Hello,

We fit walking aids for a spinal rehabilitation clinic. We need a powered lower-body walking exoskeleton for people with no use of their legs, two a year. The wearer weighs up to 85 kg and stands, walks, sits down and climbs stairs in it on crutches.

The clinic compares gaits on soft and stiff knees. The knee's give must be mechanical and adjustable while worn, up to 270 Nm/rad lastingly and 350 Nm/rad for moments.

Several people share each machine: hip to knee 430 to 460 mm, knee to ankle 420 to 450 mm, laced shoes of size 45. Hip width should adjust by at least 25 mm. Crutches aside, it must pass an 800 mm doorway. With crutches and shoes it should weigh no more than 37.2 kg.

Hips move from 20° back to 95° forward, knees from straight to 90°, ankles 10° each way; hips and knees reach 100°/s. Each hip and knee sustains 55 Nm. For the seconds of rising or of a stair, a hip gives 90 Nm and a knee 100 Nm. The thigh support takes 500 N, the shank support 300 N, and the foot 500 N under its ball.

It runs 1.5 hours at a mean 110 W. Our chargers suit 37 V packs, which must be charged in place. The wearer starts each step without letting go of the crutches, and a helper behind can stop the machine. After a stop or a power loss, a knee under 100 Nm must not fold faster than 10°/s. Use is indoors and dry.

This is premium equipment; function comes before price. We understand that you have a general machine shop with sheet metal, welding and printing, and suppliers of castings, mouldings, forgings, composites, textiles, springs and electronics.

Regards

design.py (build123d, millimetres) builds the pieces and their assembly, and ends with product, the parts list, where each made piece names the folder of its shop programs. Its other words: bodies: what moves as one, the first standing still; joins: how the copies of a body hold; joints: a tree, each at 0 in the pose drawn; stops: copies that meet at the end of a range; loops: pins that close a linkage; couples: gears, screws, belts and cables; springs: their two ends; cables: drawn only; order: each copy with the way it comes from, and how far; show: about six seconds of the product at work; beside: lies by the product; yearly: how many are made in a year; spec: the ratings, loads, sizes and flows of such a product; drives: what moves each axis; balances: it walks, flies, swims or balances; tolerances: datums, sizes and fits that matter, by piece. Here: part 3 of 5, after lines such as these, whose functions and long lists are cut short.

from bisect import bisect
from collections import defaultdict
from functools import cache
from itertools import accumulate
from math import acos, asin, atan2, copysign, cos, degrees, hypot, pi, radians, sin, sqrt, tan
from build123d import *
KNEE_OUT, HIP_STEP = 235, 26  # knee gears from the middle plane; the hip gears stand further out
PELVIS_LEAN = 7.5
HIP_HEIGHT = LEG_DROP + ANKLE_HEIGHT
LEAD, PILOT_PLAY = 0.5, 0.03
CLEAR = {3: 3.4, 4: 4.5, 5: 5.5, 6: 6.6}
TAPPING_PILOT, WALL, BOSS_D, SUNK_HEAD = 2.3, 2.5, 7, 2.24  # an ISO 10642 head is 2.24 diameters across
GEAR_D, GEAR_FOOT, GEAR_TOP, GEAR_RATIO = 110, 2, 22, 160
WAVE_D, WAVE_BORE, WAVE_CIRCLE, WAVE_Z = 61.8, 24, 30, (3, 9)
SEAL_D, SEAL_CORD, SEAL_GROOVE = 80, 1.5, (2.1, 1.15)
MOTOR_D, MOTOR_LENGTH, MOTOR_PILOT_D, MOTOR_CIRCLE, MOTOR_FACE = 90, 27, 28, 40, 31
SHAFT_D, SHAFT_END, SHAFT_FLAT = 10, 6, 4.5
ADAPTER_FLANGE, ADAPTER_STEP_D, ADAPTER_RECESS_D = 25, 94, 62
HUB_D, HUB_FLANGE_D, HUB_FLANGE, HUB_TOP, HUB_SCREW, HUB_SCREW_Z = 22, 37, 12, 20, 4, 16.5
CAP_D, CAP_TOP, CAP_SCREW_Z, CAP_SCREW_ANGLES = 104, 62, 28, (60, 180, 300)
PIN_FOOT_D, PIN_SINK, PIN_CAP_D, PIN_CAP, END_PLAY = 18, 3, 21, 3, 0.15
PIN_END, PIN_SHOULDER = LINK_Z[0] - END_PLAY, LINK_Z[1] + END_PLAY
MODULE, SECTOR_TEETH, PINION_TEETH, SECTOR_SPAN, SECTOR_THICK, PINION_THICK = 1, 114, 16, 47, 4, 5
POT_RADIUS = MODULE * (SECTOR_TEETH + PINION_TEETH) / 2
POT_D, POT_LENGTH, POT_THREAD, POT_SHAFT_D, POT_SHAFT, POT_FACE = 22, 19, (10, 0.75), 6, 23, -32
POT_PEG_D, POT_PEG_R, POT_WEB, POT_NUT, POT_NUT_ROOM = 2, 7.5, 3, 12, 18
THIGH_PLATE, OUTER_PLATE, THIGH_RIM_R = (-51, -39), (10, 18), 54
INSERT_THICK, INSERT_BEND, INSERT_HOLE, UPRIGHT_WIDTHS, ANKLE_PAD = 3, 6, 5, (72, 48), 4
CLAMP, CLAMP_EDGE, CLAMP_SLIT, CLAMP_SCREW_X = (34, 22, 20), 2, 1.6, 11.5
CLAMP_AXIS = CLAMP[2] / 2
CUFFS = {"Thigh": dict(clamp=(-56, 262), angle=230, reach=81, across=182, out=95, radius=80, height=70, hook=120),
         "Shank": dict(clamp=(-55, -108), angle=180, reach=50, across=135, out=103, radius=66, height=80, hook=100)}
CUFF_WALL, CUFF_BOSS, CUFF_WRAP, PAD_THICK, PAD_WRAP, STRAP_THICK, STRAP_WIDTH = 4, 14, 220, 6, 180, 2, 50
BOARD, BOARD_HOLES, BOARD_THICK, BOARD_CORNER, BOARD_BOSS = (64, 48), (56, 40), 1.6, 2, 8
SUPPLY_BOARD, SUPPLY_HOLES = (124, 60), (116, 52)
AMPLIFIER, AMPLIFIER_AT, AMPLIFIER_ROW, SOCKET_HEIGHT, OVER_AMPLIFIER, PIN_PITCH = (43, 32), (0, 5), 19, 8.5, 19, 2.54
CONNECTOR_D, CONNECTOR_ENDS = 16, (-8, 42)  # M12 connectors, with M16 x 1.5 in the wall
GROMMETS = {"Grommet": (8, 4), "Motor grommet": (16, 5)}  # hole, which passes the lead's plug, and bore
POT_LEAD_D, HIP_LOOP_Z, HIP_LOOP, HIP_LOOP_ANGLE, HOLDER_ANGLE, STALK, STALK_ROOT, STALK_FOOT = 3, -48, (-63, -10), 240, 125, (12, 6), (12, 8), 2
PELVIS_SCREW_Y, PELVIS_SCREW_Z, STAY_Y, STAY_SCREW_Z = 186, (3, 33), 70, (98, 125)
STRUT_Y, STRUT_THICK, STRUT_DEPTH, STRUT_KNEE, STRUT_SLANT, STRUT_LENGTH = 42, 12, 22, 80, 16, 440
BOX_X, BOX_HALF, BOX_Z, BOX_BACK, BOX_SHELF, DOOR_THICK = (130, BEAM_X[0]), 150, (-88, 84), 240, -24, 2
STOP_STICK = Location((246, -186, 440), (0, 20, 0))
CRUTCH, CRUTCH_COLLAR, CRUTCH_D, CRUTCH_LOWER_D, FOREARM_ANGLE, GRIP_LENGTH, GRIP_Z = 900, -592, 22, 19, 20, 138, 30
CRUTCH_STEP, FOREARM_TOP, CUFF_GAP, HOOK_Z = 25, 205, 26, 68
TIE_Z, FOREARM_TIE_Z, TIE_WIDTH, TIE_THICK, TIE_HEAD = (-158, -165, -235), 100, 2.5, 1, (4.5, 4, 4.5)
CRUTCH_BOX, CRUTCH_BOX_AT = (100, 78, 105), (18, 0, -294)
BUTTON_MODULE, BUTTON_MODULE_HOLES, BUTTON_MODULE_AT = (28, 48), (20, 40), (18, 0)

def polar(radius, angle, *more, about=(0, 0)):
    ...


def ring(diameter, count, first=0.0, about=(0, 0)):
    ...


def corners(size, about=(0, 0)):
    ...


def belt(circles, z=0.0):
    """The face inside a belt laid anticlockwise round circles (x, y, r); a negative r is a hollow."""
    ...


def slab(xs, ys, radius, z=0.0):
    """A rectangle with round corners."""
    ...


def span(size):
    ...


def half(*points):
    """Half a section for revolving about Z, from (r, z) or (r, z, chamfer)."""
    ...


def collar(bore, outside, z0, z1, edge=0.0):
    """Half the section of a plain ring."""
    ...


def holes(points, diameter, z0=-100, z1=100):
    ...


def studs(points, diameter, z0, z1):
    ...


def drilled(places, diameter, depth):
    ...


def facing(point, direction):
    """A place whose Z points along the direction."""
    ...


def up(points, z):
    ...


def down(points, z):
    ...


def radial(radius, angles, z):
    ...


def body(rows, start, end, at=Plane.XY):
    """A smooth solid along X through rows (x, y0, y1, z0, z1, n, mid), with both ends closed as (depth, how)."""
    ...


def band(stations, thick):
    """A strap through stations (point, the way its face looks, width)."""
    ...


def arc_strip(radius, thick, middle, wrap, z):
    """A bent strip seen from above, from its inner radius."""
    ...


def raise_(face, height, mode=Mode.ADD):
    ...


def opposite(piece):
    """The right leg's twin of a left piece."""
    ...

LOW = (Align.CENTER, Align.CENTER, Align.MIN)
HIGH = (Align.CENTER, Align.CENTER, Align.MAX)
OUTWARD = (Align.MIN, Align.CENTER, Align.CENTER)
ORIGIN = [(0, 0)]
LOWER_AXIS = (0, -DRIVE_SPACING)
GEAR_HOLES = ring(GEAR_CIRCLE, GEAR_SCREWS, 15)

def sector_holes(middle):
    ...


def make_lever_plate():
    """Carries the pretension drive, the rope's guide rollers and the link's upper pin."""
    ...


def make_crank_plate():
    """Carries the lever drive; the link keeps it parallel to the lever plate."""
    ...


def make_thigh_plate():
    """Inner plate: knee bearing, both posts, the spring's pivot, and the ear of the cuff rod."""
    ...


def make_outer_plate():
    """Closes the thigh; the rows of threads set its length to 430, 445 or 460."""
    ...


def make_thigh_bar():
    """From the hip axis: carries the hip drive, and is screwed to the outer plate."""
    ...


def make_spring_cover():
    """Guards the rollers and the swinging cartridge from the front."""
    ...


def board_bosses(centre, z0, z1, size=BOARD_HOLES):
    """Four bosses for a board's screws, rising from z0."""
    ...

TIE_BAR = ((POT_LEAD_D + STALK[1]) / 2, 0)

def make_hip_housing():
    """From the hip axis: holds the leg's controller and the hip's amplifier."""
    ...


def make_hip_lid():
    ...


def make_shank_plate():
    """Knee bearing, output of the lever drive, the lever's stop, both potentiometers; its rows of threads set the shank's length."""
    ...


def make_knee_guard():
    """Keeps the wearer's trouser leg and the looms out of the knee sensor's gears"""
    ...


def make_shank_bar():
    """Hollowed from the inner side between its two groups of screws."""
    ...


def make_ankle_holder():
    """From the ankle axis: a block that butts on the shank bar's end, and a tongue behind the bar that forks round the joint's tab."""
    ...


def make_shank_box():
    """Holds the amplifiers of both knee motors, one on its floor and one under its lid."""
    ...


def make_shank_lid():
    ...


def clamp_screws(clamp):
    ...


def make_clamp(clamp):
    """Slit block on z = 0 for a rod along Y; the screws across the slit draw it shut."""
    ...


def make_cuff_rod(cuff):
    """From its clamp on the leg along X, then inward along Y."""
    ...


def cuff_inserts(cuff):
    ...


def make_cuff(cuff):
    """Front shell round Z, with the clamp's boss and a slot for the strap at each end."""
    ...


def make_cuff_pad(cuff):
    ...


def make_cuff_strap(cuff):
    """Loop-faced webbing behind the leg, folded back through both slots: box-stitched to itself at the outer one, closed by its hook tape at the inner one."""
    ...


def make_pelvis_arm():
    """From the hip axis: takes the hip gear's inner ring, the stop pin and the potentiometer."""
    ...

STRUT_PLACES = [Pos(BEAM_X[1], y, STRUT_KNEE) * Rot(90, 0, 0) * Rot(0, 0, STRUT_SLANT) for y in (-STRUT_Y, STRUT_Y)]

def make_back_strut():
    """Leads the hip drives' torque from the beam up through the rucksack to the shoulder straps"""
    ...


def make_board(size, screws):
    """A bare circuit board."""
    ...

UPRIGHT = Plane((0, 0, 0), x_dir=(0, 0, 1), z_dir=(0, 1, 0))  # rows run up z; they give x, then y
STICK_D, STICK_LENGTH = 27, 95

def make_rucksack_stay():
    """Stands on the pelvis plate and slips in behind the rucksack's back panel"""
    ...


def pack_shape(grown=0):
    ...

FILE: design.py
def make_rucksack():
    """With its lid, pockets, webbing, buckles, cord loops, folded hip belt and the holster of the stop button."""
    with BuildPart() as piece:
        add(pack_shape())
        across = lambda x, z, tilt, length, width: Location((x, 0, z), (0, tilt, 0)) * Solid.make_box(length, 400, width, Plane((0, -200, -width / 2)))
        add([pack_shape(4) & across(*strip) for strip in ((140, 345, 8, 300, 20), (120, 545, 20, 300, 20), (92, 630, 24, 300, 40))])
        add(pack_shape(2.5) & across(200, 115, -100, 470, 20))
        add(pack_shape(5) & across(116, 520, 64, 150, 20))
        add([pack_shape(1.5) & across(*seam, 5) for seam in ((165, 575, 52, 190), (118, 690, 78, 60))])  # zip, and the seam of the lid
        for buckle in ((165, 529, 20, 40, 28), (176, 250, -100, 34, 28), (255, 329, 8, 36, 28), (84, 588, -84, 30, 22)):
            add(pack_shape(9) & across(*buckle))
        add(body([(170, 270, 322, -95, 95, 3), (260, 280, 345, -108, 108, 3), (370, 275, 348, -108, 108, 3), (470, 250, 316, -92, 92, 3)], (18, "flat"), (18, "flat"), UPRIGHT))
        for side in (-1, 1):
            add(body([(125, 212, 272, side * 150 - 22, side * 150 + 22, 2.6), (200, 205, 292, side * 156 - 26, side * 156 + 26, 2.6), (295, 205, 298, side * 158 - 24, side * 158 + 24, 2.6)], (14, "flat"), (10, "flat"), UPRIGHT))
            add(band([((225, side * 120, 118), (0, side, 0.5), 22), ((232, side * 165, 85), (0.3, side, 0.3), 22), ((250, side * 172, 64), (0.3, side, 0), 22)], 3))
            add(band([((192, side * 165, 322), (0, side, 0.3), 34), ((215, side * 189, 250), (0, side, 0.1), 66), ((245, side * 196, 196), (0, side, 0), 58), ((268, side * 198, 160), (0, side, 0), 28)], 8))
            with Locations([Location((x, side * y, z), (90, 0, 0)) for x, y, z in ((268, 100, 529), (346, 70, 403))]):
                Torus(12, 1.5)
            add(band([((330, side * 70, 363), (0, side, 0.3), 20), ((360, side * 72, 360), (0, side, 0.3), 20), ((385, side * 75, 352), (0, side, 0.3), 20)], 3))  # loose end of the pocket's strap
        add(band([((172, -128, 128), (0, -1, 0.4), 22), ((168, -167, 80), (0, -1, 0), 22), ((162, -171, 0), (0, -1, 0), 22), ((150, -171, -90), (0, -1, 0), 22), ((138, -171, -170), (0, -1, 0), 22), ((134, -171, -235), (0, -1, 0), 26)], 3))
        with Locations(STOP_STICK * Pos(0, 12, -STICK_LENGTH - 4)):
            Box(38, 60, 46, align=LOW)
        add(pack_shape(-3), mode=Mode.SUBTRACT)
        add([pack_shape(-1) & at * Solid.make_box(50, 110, 26, Plane((-28, STRUT_LENGTH - 50, -13))) for at in STRUT_PLACES])  # the closed ends of its frame sleeves, where the struts stand in place of its own frame
        with Locations([at * Pos(14, 20, 0) for at in STRUT_PLACES]):
            Box(30, 80, STRUT_THICK + 1, mode=Mode.SUBTRACT)
        add([make_back_strut().moved(at) for at in STRUT_PLACES], mode=Mode.SUBTRACT)
        with Locations(STOP_STICK * Pos(0, 0, -STICK_LENGTH)):
            Cylinder(STICK_D / 2, 200, align=LOW, mode=Mode.SUBTRACT)
        drilled([STOP_STICK * Pos(0, 0, -STICK_LENGTH)], 8, 6)
        add([make_rucksack_stay().moved(Pos(0, side * STAY_Y, 0)) for side in (-1, 1)], mode=Mode.SUBTRACT)
    return piece.part


def make_shoulder_straps():
    """Both padded straps with their webbing, which runs from the bag's top to its foot, and the chest strap with its buckle."""
    with BuildPart() as piece:
        for s in (-1, 1):
            padded = [((100, s * 70, 560), (0, 0, 1), 58), ((45, s * 82, 566), (0, 0, 1), 60), ((-10, s * 93, 556), (-0.3, 0, 1), 62), ((-62, s * 97, 522), (-0.8, 0, 0.7), 62), ((-100, s * 98, 468), (-1, 0, 0.45), 60),
                      ((-118, s * 102, 405), (-1, s * 0.2, 0), 58), ((-106, s * 124, 340), (-1, s * 0.6, -0.2), 54), ((-72, s * 158, 280), (-0.6, s, -0.2), 46), ((-42, s * 176, 240), (-0.3, s, 0), 34)]
            add(band(padded, 12))
            add(band([(Vector(at) + Vector(looks).normalized() * 5, looks, 16) for at, looks, _ in padded[3:-1]], 6))
            lifter = [((x, s * y, z), (-0.6, 0, 0.8), 20) for x, y, z in ((-34, 95, 543), (-14, 93, 570), (8, 91, 588), (70, 85, 636))]
            add(band(lifter, 3))
            add(band([(at, looks, 28) for at, looks, _ in lifter[1:3]], 8))  # its buckle
            add(band([((-54, s * 169, 256), (-0.4, s, 0), 22), ((0, s * 186, 208), (0, s, 0), 22), ((80, s * 180, 180), (0.2, s, 0), 22), ((175, s * 135, 175), (0.4, s, 0), 22)], 3))
            add(band([((-76, s * 155, 286), (-0.6, s, -0.2), 30), ((-66, s * 162, 272), (-0.55, s, -0.15), 30), ((-56, s * 168, 258), (-0.5, s, -0.1), 30)], 19))  # ladder buckle
        add(band([((-113, -108, 380), (-1, -0.2, 0), 20), ((-128, -55, 380), (-1, -0.1, 0), 20), ((-131, 0, 380), (-1, 0, 0), 20), ((-128, 55, 380), (-1, 0.1, 0), 20), ((-113, 108, 380), (-1, 0.2, 0), 20)], 3))
        extrude(Plane.YZ.offset(-124) * slab((-52, 4), (366, 394), 5), amount=12, dir=(-1, 0, 0))
        add(pack_shape(), mode=Mode.SUBTRACT)
    return piece.part


def make_stop_stick():
    with BuildPart() as piece:
        revolve(half((0, -STICK_LENGTH), (STICK_D / 2, -STICK_LENGTH, 2), (STICK_D / 2, 0, 2), (0, 0)), Axis.Z)
    return piece.part


def make_button(diameter, stem):
    """A domed head on z = 0, and the stem below it."""
    with BuildPart() as piece:
        studs(ORIGIN, diameter, 0, diameter * 0.55)
        fillet(piece.edges().sort_by(Axis.Z)[-1], diameter / 4)
        if stem:
            studs(ORIGIN, stem, -20, 0)
    return piece.part


# ---------------------------------------------------------------- crutches

FOREARM = Rot(0, FOREARM_ANGLE, 0)
GRIP_END = facing((-GRIP_LENGTH, 0, GRIP_Z), (-1, 0, 0))
GRIP_LEAD = Location((22, 0, -2), (0, 103, 0))  # where the button's lead leaves, between the tubes
GRIP_D, SOCKET_PLAY, BUTTON_STEM = 31, 0.2, 16


def make_crutch_tube():
    with BuildPart() as piece:
        revolve(collar(CRUTCH_LOWER_D + 0.2, CRUTCH_D, CRUTCH_COLLAR, -12), Axis.Z)
        drilled([facing((0, CRUTCH_D / 2, CRUTCH_COLLAR + 65 + CRUTCH_STEP * k), (0, 1, 0)) for k in range(10)], 7, CRUTCH_D + 1)
    return piece.part


def make_crutch_lower_tube():
    """With the sprung pin that stands in one of the upper tube's holes."""
    with BuildPart() as piece:
        revolve(collar(CRUTCH_LOWER_D - 2.5, CRUTCH_LOWER_D, 22 - CRUTCH, CRUTCH_COLLAR + 200), Axis.Z)
        with Locations(Location((0, 0, CRUTCH_COLLAR + 65 + 3 * CRUTCH_STEP), (90, 0, 0))):
            Cylinder(3.45, CRUTCH_D + 3)
    return piece.part


def make_crutch_collar():
    with BuildPart() as piece:
        z = CRUTCH_COLLAR
        revolve(half((CRUTCH_LOWER_D / 2 + 0.05, z - 5), (14, z - 5, 2), (14, z + 14, 1), (CRUTCH_D / 2, z + 14), (CRUTCH_D / 2, z), (CRUTCH_LOWER_D / 2 + 0.05, z)), Axis.Z)
    return piece.part


def make_crutch_tip():
    with BuildPart() as piece:
        z = -CRUTCH
        revolve(half((0, z), (21, z, 2), (21, z + 20), (17, z + 26), (15, z + 58, 1), (CRUTCH_LOWER_D / 2, z + 58), (CRUTCH_LOWER_D / 2, z + 22), (0, z + 22)), Axis.Z)
    return piece.part


def make_forearm_tube():
    with BuildPart() as piece:
        revolve(collar(CRUTCH_LOWER_D, CRUTCH_D, 14, FOREARM_TOP), Axis.Z)
        drilled([facing((0, CRUTCH_D / 2, z), (0, 1, 0)) for z in range(85, 165, CRUTCH_STEP)], 6, CRUTCH_D + 1)
    return piece.part


def make_forearm_cuff():
    """From the tube's end. Open at the front; its back runs down into the socket."""
    with BuildPart() as piece:
        loop = lambda inset: belt([(-36, 0, 46 - inset), (-72, 0, 46 - inset)], 5)
        raise_(loop(0), 130)
        raise_(loop(4), 130, Mode.SUBTRACT)
        extrude(Plane.XZ * Face(Wire.make_polygon([(-125, 73), (-50, 69), (-12, 43), (14, 15), (14, 99), (-50, 103), (-125, 105)])), amount=60, both=True, mode=Mode.INTERSECT)
        with Locations((-118, 0, 90)):
            Box(30, CUFF_GAP, 60, mode=Mode.SUBTRACT)
        raise_([slab((-122, -112), ys, 1.5, 73.5) for ys in ((CUFF_GAP / 2 - 1, CUFF_GAP / 2 + 3), (-CUFF_GAP / 2 - 3, 1 - CUFF_GAP / 2))], 30)  # lips
        revolve(half((0, -25), (14, -25, 1), (14, 20), (11, 51), (0, 51)), Axis.Z)
        with Locations(Location((0, 0, 30), (90, 0, 0))):
            Cylinder(3, 29)  # rivet
        holes(ORIGIN, CRUTCH_D, -25, 0)
    return piece.part


def make_crutch_grip():
    """Joins the two tubes; the button's lead runs through the handle."""
    with BuildPart() as piece:
        revolve(half((0, -88), (14, -88, 1), (GRIP_D / 2, -20), (GRIP_D / 2, 6), (0, 6)), Axis.Z)
        with Locations(FOREARM * Pos(0, 0, -12)):
            Cylinder(GRIP_D / 2 - 1, 69, align=LOW)
        add(Solid.make_loft([Wire.make_ellipse(high, wide, Plane((x, 0, z), x_dir=(0, 0, 1), z_dir=(-1, 0, 0))) for x, z, high, wide in
                             ((2, 0, 44, 11), (-16, 10, 31, 13), (-36, 22, 18, 14.5), (-70, 27, 17, 16), (-110, GRIP_Z, 15.5, 15), (-126, GRIP_Z + 2, 19, 16), (-GRIP_LENGTH, GRIP_Z + 3, 21, 16))]))
        holes(ORIGIN, CRUTCH_D + SOCKET_PLAY, -88, -12)
        drilled([FOREARM * Pos(0, 0, 57)], CRUTCH_D + SOCKET_PLAY, 43)
        drilled([GRIP_END], BUTTON_STEM + SOCKET_PLAY, 26)
        drilled([GRIP_LEAD], 5, GRIP_LENGTH)
    return piece.part


def make_crutch_hook():
    """Open hook on a half sleeve, with an eye in front of the tube, just above the right crutch's tip."""
    with BuildPart() as piece:
        raise_(arc_strip(CRUTCH_LOWER_D / 2 + 0.1, 3, 0, 180, -7), 14)
        with BuildSketch(Plane.XZ):
            with BuildLine():
                FilletPolyline((11, 0), (32, 0), (32, -18), radius=9)
                CenterArc((50, -18), 18, 180, 180)
                Line((68, -18), (68, 14))
            trace(line_width=6)
        extrude(amount=4, both=True)
        with BuildSketch(Plane.XZ.offset(CRUTCH_LOWER_D / 2 + 0.5)):
            with BuildLine():
                Line((4, 0), (-10, 0))
                CenterArc((-10, 11), 11, 90, 180)
                Line((-10, 22), (-4, 22))
            trace(line_width=3)
        extrude(amount=3)
    return piece.part


CRUTCH_LID_SCREWS = corners((CRUTCH_BOX[0] - 13, CRUTCH_BOX[2] - 13))
CRUTCH_LEAD_HOLES = [facing((x, -CRUTCH_BOX[2] / 2, CRUTCH_BOX[1] / 2), (0, -1, 0)) for x in (8, 20)]


def make_crutch_box():
    """Its floor on z = 0; the crutch passes through it along Y, in a sleeve."""
    with BuildPart() as piece:
        length, depth, height = CRUTCH_BOX
        tube = facing((-CRUTCH_BOX_AT[0], height / 2, depth / 2), (0, 1, 0))
        raise_(slab(span(length), span(height), 6), depth - WALL)
        chamfer(piece.edges().group_by(Axis.Z)[0], 1)
        raise_(slab(span(length - 2 * WALL), span(height - 2 * WALL), 6 - WALL, WALL), depth, Mode.SUBTRACT)
        studs(CRUTCH_LID_SCREWS, 12, 1, depth - WALL)
        with Locations(tube):
            Cylinder(CRUTCH_D / 2 + WALL, height, align=HIGH)
        drilled([tube], CRUTCH_D + SOCKET_PLAY, height + 1)
        holes(CRUTCH_LID_SCREWS, TAPPING_PILOT, depth - WALL - 10, depth)
        holes(CRUTCH_LID_SCREWS, 8, 0, 20)
        for spots, size in ((corners((56, 80)) + corners((76, 56)) + ORIGIN, 6), (ring(76, 4), 4), (ring(42, 4), 10)):  # knock-outs
            holes(spots, size, 0, 1.2)
        raise_(belt([(-36, -38, 0.8), (36, 38, 0.8)]), 0.8, Mode.SUBTRACT)  # line from corner to corner
        extrude(Plane.YZ.offset(-length / 2) * slab(span(height - 30), (10, depth - 16), 2), amount=0.6, dir=(1, 0, 0), mode=Mode.SUBTRACT)  # sunk panel
        drilled(CRUTCH_LEAD_HOLES, GROMMETS["Grommet"][0], WALL + 1)
        board_bosses(BUTTON_MODULE_AT, WALL, WALL + BOARD_BOSS, BUTTON_MODULE_HOLES)
    return piece.part


def make_crutch_box_lid():
    with BuildPart() as piece:
        raise_(slab(span(CRUTCH_BOX[0]), span(CRUTCH_BOX[2]), 6, CRUTCH_BOX[1] - WALL), WALL)
        holes(CRUTCH_LID_SCREWS, CLEAR[3])
    return piece.part


# ---------------------------------------------------------------- standard parts

HEADS = {"ISO4762": {3: (5.5, 3), 4: (7, 4), 5: (8.5, 5), 6: (10, 6)}, "ISO7380": {3: (5.7, 1.65), 4: (7.6, 2.2), 5: (9.5, 2.75), 6: (10.5, 3.3)}}


def make_screw(name):
    """A screw, pin or insert by its catalogue name, on the face that it bears on."""
    kind, size = name.split()
    d, length = map(float, size.lstrip("M").split("x"))
    r = d / 2
    shank = [(0, -length), (r, -length, d / 10)]
    with BuildPart() as piece:
        if kind == "ISO4762":
            head, high = HEADS[kind][d]
            revolve(half(*shank, (r, 0), (head / 2, 0), (head / 2, high, d / 10), (0, high)), Axis.Z)
        elif kind == "ISO7380":
            head, high = HEADS[kind][d]
            revolve(half(*shank, (r, 0), (head / 2, 0), (head / 2, 0.15 * high), (0.4 * head, 0.62 * high), (0.22 * head, high), (0, high)), Axis.Z)
        elif kind == "ISO10642":
            high = 0
            revolve(half(*shank, (r, -0.62 * d), (1.12 * d, 0), (0, 0)), Axis.Z)
        elif kind == "TAPPING":
            high = 2.4
            revolve(half((0, -length), (0.3, -length), (r, 2.3 - length), (r, 0), (2.75, 0), (2.75, 1.4), (1.8, high), (0, high)), Axis.Z)
        elif kind == "ISO4026":
            high = 0
            revolve(half(*shank, (r, 0), (0, 0)), Axis.Z)
        elif kind == "ISO8734":
            revolve(half((0, 0), (r, 0, d / 10), (r, length, d / 10), (0, length)), Axis.Z)
        else:
            revolve(collar(d, d + 1, -length, 0), Axis.Z)
        if kind not in ("ISO8734", "INSERT"):
            with BuildSketch(Plane.XY.offset(high)):
                RegularPolygon(0.3 * d if kind != "ISO4762" else 0.45 * d, 6)
            extrude(amount=-0.35 * d, mode=Mode.SUBTRACT)
    return piece.part


def make_connector(boot=None):
    """Panel socket with its cable plug screwed on, whose boot has that diameter; without one, with its cap. z = 0 is the wall's outer face."""
    back, end = CONNECTOR_ENDS
    plug = [(7.5, 19, LEAD), (6, 19), (6, 20), (7.5, 20), (7.5, 32), (boot / 2, end), (0, end)] if boot else [(7.5, 16, 1), (0, 16)]
    with BuildPart() as piece:
        revolve(half((0, back), (CONNECTOR_D / 2, back, LEAD), (CONNECTOR_D / 2, 4), (6, 4), (6, 7), (7.5, 7, LEAD), *plug), Axis.Z)
        with BuildSketch():
            RegularPolygon(19 / 2, 6, major_radius=False)
        extrude(amount=4)
    return piece.part


def make_cable_tie():
    with BuildPart() as piece:
        revolve(collar(CRUTCH_D, CRUTCH_D + 2 * TIE_THICK, *span(TIE_WIDTH)), Axis.Z)
        with Locations((CRUTCH_D / 2 + 0.5, 0, 0)):
            Box(*TIE_HEAD, align=OUTWARD)
    return piece.part


def make_lead_tie():
    """Round a lead on Z and the bar of its stalk."""
    with BuildPart() as piece:
        loop = lambda out: belt([(0, 0, POT_LEAD_D / 2 + out), (*TIE_BAR, STALK[1] / 2 + out)], -TIE_WIDTH / 2)
        raise_(loop(TIE_THICK), TIE_WIDTH)
        raise_(loop(0), TIE_WIDTH, Mode.SUBTRACT)
        with Locations(Location((TIE_BAR[0], (STALK[1] + TIE_THICK) / 2, 0), (0, 0, 90))):
            Box(*TIE_HEAD, align=OUTWARD)
    return piece.part


def make_grommet(name):
    """Slit, so that it goes round a finished lead. z = 0 is the wall's outer face."""
    with BuildPart() as piece:
        r, bore = (size / 2 for size in GROMMETS[name])
        rim = r + 1.2
        revolve(half((bore, 1.5), (rim, 1.5, LEAD), (rim, 0), (r, 0), (r, -WALL), (rim, -WALL), (rim, -WALL - 1.5, 1), (bore, -WALL - 1.5)), Axis.Z)
    return piece.part


def make_lock_nut(thread, flats):
    with BuildPart() as piece:
        with BuildSketch():
            RegularPolygon(flats / 2, 6, major_radius=False)
            Circle(thread / 2, mode=Mode.SUBTRACT)
        extrude(amount=3)
    return piece.part


def make_o_ring():
    with BuildPart() as piece:
        Torus((SEAL_D + SEAL_CORD) / 2, SEAL_CORD / 2)
    return piece.part


# ---------------------------------------------------------------- sizes of a family, and twins for the right leg


def make_rod_clamp():
    return make_clamp("Rod")


def make_leg_clamp():
    return make_clamp("Leg")


def make_thigh_rod():
    return make_cuff_rod("Thigh")


def make_thigh_cuff():
    return make_cuff("Thigh")


def make_thigh_pad():
    return make_cuff_pad("Thigh")


def make_thigh_strap():
    return make_cuff_strap("Thigh")


def make_shank_rod():
    return make_cuff_rod("Shank")


def make_shank_cuff():
    return make_cuff("Shank")


def make_shank_pad():
    return make_cuff_pad("Shank")


def make_shank_strap():
    return make_cuff_strap("Shank")


def make_supply_board():
    return make_board(SUPPLY_BOARD, SUPPLY_HOLES)


def make_controller_board():
    return make_board(BOARD, BOARD_HOLES)


def make_amplifier_carrier():
    return make_board(BOARD, BOARD_HOLES)


def make_lever_plate_right():
    return opposite(make_lever_plate())


def make_crank_plate_right():
    return opposite(make_crank_plate())


def make_thigh_plate_right():
    return opposite(make_thigh_plate())


def make_outer_plate_right():
    return opposite(make_outer_plate())


def make_thigh_bar_right():
    return opposite(make_thigh_bar())


def make_spring_cover_right():
    return opposite(make_spring_cover())


def make_hip_housing_right():
    return opposite(make_hip_housing())


def make_hip_lid_right():
    return opposite(make_hip_lid())


def make_shank_plate_right():
    return opposite(make_shank_plate())


def make_knee_guard_right():
    return opposite(make_knee_guard())


def make_shank_bar_right():
    return opposite(make_shank_bar())


def make_ankle_holder_right():
    return opposite(make_ankle_holder())


def make_shank_box_right():
    return opposite(make_shank_box())


def make_shank_lid_right():
    return opposite(make_shank_lid())


def make_pelvis_arm_right():
    return opposite(make_pelvis_arm())


# ---------------------------------------------------------------- where each copy stands, and in which order it is fitted

places, bodies = defaultdict(list), defaultdict(list, pelvis=[])
joins, joints, loops, couples, stops, springs, drives, cables = [], [], [], [], [], [], [], []
PELVIS = Pos(0, 0, HIP_HEIGHT) * Rot(0, -PELVIS_LEAN, 0)
X, Y, Z = (1, 0, 0), (0, 1, 0), (0, 0, 1)
TURNED_OVER = {"Knee link": (*LOWER_AXIS, 0), "Thigh web": (0, 0, THIGH_PLATE[1] + OUTER_PLATE[0]), "Battery door": (0, 0, DOOR_THICK), "Ankle pad": (0, 0, ANKLE_PAD)}  # the same piece, the other way round
BACK_X, BACK_Y, BACK_Z = (-1, 0, 0), (0, -1, 0), (0, 0, -1)
ROPE_START, DEAD_TURNS = 270, 2  # where the rope leaves the winch's bore, and its whole turns on the drum


class Bench:
    """A group that is built aside. All is given for the left side, and reflected for the right."""

    def __init__(self, side="left", name=""):
        self.side, self.name, self.steps = side, f"{side} {name}", []

    def group(self, name):
        return Bench(self.side, name)

    def body(self, name):
        return name if name == "pelvis" else f"{self.side} {name}"

    def reflect(self, v):
        return Vector(v.X, -v.Y if self.side == "right" else v.Y, v.Z)

    def point(self, frame, spot=(0, 0, 0)):
        return [round(v, 3) for v in self.reflect((frame * Pos(*spot)).position)]

    def way(self, frame, direction):
        return [round(v, 6) for v in self.reflect(((frame * Pos(*direction)).position - frame.position).normalized())]

    def place(self, piece, body, at, flat="y"):
        """flat: the piece's own plane of symmetry, by its normal; "left" and "right" pieces are twins."""
        if self.side == "right":
            plane = Plane(at * Pos(*TURNED_OVER.get(piece, (0, 0, 0))))
            at = Location(Plane(self.reflect(plane.origin), self.reflect(plane.x_dir) * (-1 if flat == "x" else 1), self.reflect(plane.z_dir) * (-1 if flat == "z" else 1)))
        places[piece].append(at)
        bodies[self.body(body)].append(f"{piece}-{len(places[piece])}")
        return bodies[self.body(body)][-1]

    def step(self, copies, frame, come, travel):
        self.steps.append({"put": list(copies), "from": self.way(frame, come), "travel": travel})

    def put(self, piece, body, at, come=Z, travel=60, flat="y", join=None):
        copy = self.place(piece, body, at, flat)
        self.step([copy], at, come, travel)
        if join:
            joins.append([copy, *join])
        return copy

    def twin(self, piece, body, at, come=Z, travel=60, flat="z"):
        return self.put(f"{piece} {self.side}", body, at, come, travel, flat)

    def screws(self, piece, body, frame, spots, join=None):
        """Those that point the same way go in one step."""
        sets = defaultdict(list)
        for spot in spots:
            sets[tuple(round(v, 3) + 0.0 for v in self.way(frame * spot, Z))].append((self.place(piece, body, frame * spot), frame * spot))
        for together in sets.values():
            self.step([copy for copy, _ in together], together[0][1], Z, float(piece.split("x")[-1]) + 4)
            joins.extend([copy, *join] for copy, _ in together if join)

    def fit(self, group, frame, come, travel):
        self.steps.append({"group": group.name, "steps": group.steps})
        self.step([f"@{group.name}"], frame, come, travel)

    def path(self, *moves):
        """moves: (frame, direction, length), from a piece's place outward."""
        return [[round(v * length, 3) for v in self.way(frame, direction)] for frame, direction, length in moves]

    def from_within(self, piece, body, at, box, clear):
        """It comes in through the box's open top, then out to its wall."""
        self.steps.append({"put": [self.place(piece, body, at)], "path": self.path((at, BACK_Z, clear), (box, Z, 70))})

    def connectors(self, body, box, ports):
        for name, spot in ports.items():
            self.put("Charging socket" if name == "charger" else "Power connector" if "power" in name else "Signal connector", body, box * spot, travel=14)
            self.from_within("Connector nut", body, box * spot * Pos(0, 0, -WALL - 3), box, 7.5)

    def grommets(self, body, box, spots, wall, piece="Grommet"):
        for spot in spots:
            self.put(piece, body, box * spot, travel=7, join=(wall, "snap"))

    def board(self, piece, body, at, holes_at=BOARD_HOLES, travel=70):
        if piece == "Amplifier carrier":
            unit = self.group(f"amplifier {len(places[piece]) + 1}")
            carrier = unit.put(piece, body, at, flat="x")
            unit.put("Amplifier", body, at * Pos(*AMPLIFIER_AT, BOARD_THICK), travel=20, flat="x", join=(carrier, "solder"))  # its sockets are soldered and it plugs into them
            self.fit(unit, at, Z, travel)
        else:
            self.put(piece, body, at, travel=travel, flat="x")
        self.screws("Tapping screw 2.9x9.5", body, at, up(corners(holes_at), BOARD_THICK))

    def hinge(self, name, on, moves, frame, way=1, **more):
        joints.append({"name": self.body(name), "type": "hinge", "on": self.body(on), "moves": self.body(moves), "at": self.point(frame), "axis": [0, -way, 0], **more})

    def couple(self, follows, drive, ratio, **more):
        couples.append({"follows": self.body(follows), "drive": self.body(drive), "ratio": ratio, **more})

    def stop(self, joint, at, *between):
        stops.append({"joint": self.body(joint), "at": at, "between": list(between)})

    def plug(self, body, board, plugs, name, *over):
        """The end of a cable, in the socket of that name; over is a height that it comes down from. Both legs have the same boards."""
        x, y = plugs[name]
        return (body, board, *((-x if self.side == "right" else x, y, BOARD_THICK + z) for z in (*over, 8)))

    def outside(self, body, port, way):
        """The end of a loom, in its plug; way is 1 where the loom starts there, -1 where it ends."""
        return (body, port, (0, 0, CONNECTOR_ENDS[1], 0, 0, way))

    def pigtail(self, body, port, *runs):
        """The loose cores from the back of a panel socket to a board."""
        self.cable(4, BLACK, (body, port, (0, 0, CONNECTOR_ENDS[0], *BACK_Z)), *runs)

    def cable(self, d, finish, *runs):
        """runs: (body, frame, point, point, ...); a point may carry its direction as three more numbers."""
        spots = [(self.body(body), self.point(frame, p[:3]), self.way(frame, p[3:]) if p[3:] else None) for body, frame, *points in runs for p in points]
        leg = lambda a, b: (Vector(spots[b][1]) - Vector(spots[a][1])).normalized() if 0 <= a and b < len(spots) else Vector()
        cables.append({"d": d, "finish": finish, "through": [[body, at, way or [round(v, 4) for v in (leg(k - 1, k) + leg(k, k + 1)).normalized()]] for k, (body, at, way) in enumerate(spots)]})


def fit_drive(bench, name, housing, output, frame, lead, output_frame, way):
    """Gear, motor and cap on a plate that is already on the bench. Gives the copies of stator and rotor."""
    at, spinning = frame * Rot(0, 0, lead), f"{name} rotor"
    flexspline, circular = bench.place("Gear outer ring", housing, at), bench.place("Gear inner ring", output, output_frame)
    bench.step([flexspline, circular], at, Z, 30)
    bench.put("Gear seal", housing, at * Pos(0, 0, GEAR_TOP - SEAL_GROOVE[1] / 2), travel=10)
    motor, hub = bench.group(f"{name} motor"), bench.group(f"{name} hub")
    motor.put("Motor adapter", housing, at)
    stator, rotor = motor.place("Motor stator", housing, at * Pos(0, 0, MOTOR_FACE)), motor.place("Motor rotor", spinning, at * Pos(0, 0, MOTOR_FACE))
    motor.step([stator, rotor], at, Z, 40)
    motor.screws("Cap screw M5x12", housing, at, down(ring(MOTOR_CIRCLE, 3, 60), ADAPTER_FLANGE))
    wave = hub.put("Wave generator", spinning, at)
    hub.put("Input hub", spinning, at, travel=20)
    hub.screws("Cap screw M3x8", spinning, at, up(ring(WAVE_CIRCLE, 4, 45), HUB_FLANGE))
    motor.fit(hub, at, BACK_Z, 30)
    motor.screws("Set screw M4x6", spinning, at, radial(SHAFT_FLAT + 6, [0], HUB_SCREW_Z))
    bench.fit(motor, at, Z, 40)
    bench.screws("Cap screw M4x30", housing, at, up(GEAR_HOLES, ADAPTER_FLANGE))
    bench.put("Rotor cap", housing, at, travel=45)
    bench.screws("Button screw M3x8", housing, at, radial(CAP_D / 2 - 2, CAP_SCREW_ANGLES, CAP_SCREW_Z))
    bench.hinge(spinning, housing, spinning, frame * Pos(0, 0, MOTOR_FACE), way)
    bench.couple(spinning, name, GEAR_RATIO, between=[wave, circular if output == "winch" else flexspline], unit=True)
    return [stator, rotor]


def fit_sector(bench, body, frame, middle, face):
    at = frame * Rot(0, 0, middle) * Pos(0, 0, face) * Rot(180, 0, 0)
    sector = bench.put("Sensor sector", body, at, travel=15)
    bench.screws("Countersunk screw M3x10", body, at, up(sector_holes(0), SECTOR_THICK))
    return sector


def fit_pot(bench, name, body, frame, centre, angle, sector_middle, outward):
    """A potentiometer at that angle round centre, its pinion in mesh with a sector whose middle tooth lies at sector_middle."""
    turn = angle + 180 + 180 / PINION_TEETH - (sector_middle - angle) * SECTOR_TEETH / PINION_TEETH
    fixed, at = (frame * Pos(*polar(POT_RADIUS, angle, POT_FACE, about=centre)) * Rot(0, 0, a) * Rot(0 if outward else 180, 0, 0) for a in (angle, turn))
    case, shaft = bench.place("Potentiometer", body, fixed), bench.place("Potentiometer shaft", name, at)
    bench.step([case, shaft], at, BACK_Z, 35)
    bench.put("Potentiometer nut", body, fixed * Pos(0, 0, POT_WEB) * Rot(0, 0, 30), travel=25)
    bench.hinge(name, body, name, at)
    return bench.put("Sensor pinion", name, at * Pos(0, 0, POT_SHAFT - PINION_THICK), travel=12, join=(shaft, "glue"))


def fit_bearing(bench, bearing, plate, frame, z0, come):
    at = frame * Pos(0, 0, z0)
    outer, inner = bench.place(f"{bearing} bearing outer ring", bearing.lower(), at), bench.place(f"{bearing} bearing inner ring", "winch", at)
    bench.step([outer, inner], frame, come, 20)
    joins.append([outer, plate, "press"])


def fit_pin_cap(bench, body, at, come):
    end = at * down(ORIGIN, PIN_END)[0]
    bench.put("Pin cap", body, end, come, 50)
    bench.screws("Countersunk screw M6x25", body, end, up(ORIGIN, PIN_CAP))


def fit_cuff(leg, cuff, body, frame, face, outward):
    size = CUFFS[cuff]
    along = frame * Pos(*size["clamp"], face) * Rot(0, 0, size["angle"])
    root, bend = along * Rot(0, 0, -90) * Rot(0, 0 if outward else 180, 0), polar(size["reach"], size["angle"], about=size["clamp"])
    at = frame * Pos(bend[0] + CLAMP_AXIS + CUFF_BOSS + size["radius"], bend[1], size["out"] - KNEE_OUT) * Rot(-90, 0, 0)
    front = at * Location(Plane((-size["radius"] - CUFF_BOSS, 0, 0), Z, BACK_X))
    clamps = [leg.put("Leg clamp", body, root, Y, 50)]
    leg.screws("Cap screw M5x30", body, root, up(clamp_screws("Leg"), CLAMP[2]))
    rod = leg.put(f"{cuff} rod", body, along * Pos(0, 0, CLAMP_AXIS if outward else -CLAMP_AXIS) * Rot(-90, 0, 0), X, 50, "z")
    unit = leg.group(f"{cuff.lower()} cuff")
    shell = unit.put(f"{cuff} cuff", body, at, flat="z")
    unit.screws("Insert M5x8", body, at, cuff_inserts(cuff), (shell, "press"))  # all brass inserts are pressed in hot
    unit.put(f"{cuff} pad", body, at, Z, 100, join=(shell, "glue"))
    strap = unit.place(f"{cuff} strap", body, at, "z")
    unit.steps.append({"put": [strap], "in_place": "threaded"})
    joins.append([strap, shell, "sew"])  # its eye is sewn shut round the shell's bar
    unit.put(f"{cuff} hook tape", body, at, Z, 70, "z", (strap, "sew"))
    clamps.append(unit.put("Rod clamp", body, front, travel=25))
    unit.screws("Cap screw M5x30", body, front, up(clamp_screws("Rod"), CLAMP[2]))
    leg.fit(unit, frame, BACK_Z, 150)
    joins.extend([clamp, rod, "clamp"] for clamp in clamps)


def clockwise(radius, centre, angles, z):
    """A cable's points on an arc, each with its direction."""
    return [(*polar(radius, a, z, about=centre), *polar(1, a - 90, 0)) for a in angles]


def needle(bench, body, at, outer):
    bench.put("Needle bearing", body, at, BACK_Z, 20, join=(outer, "press"))
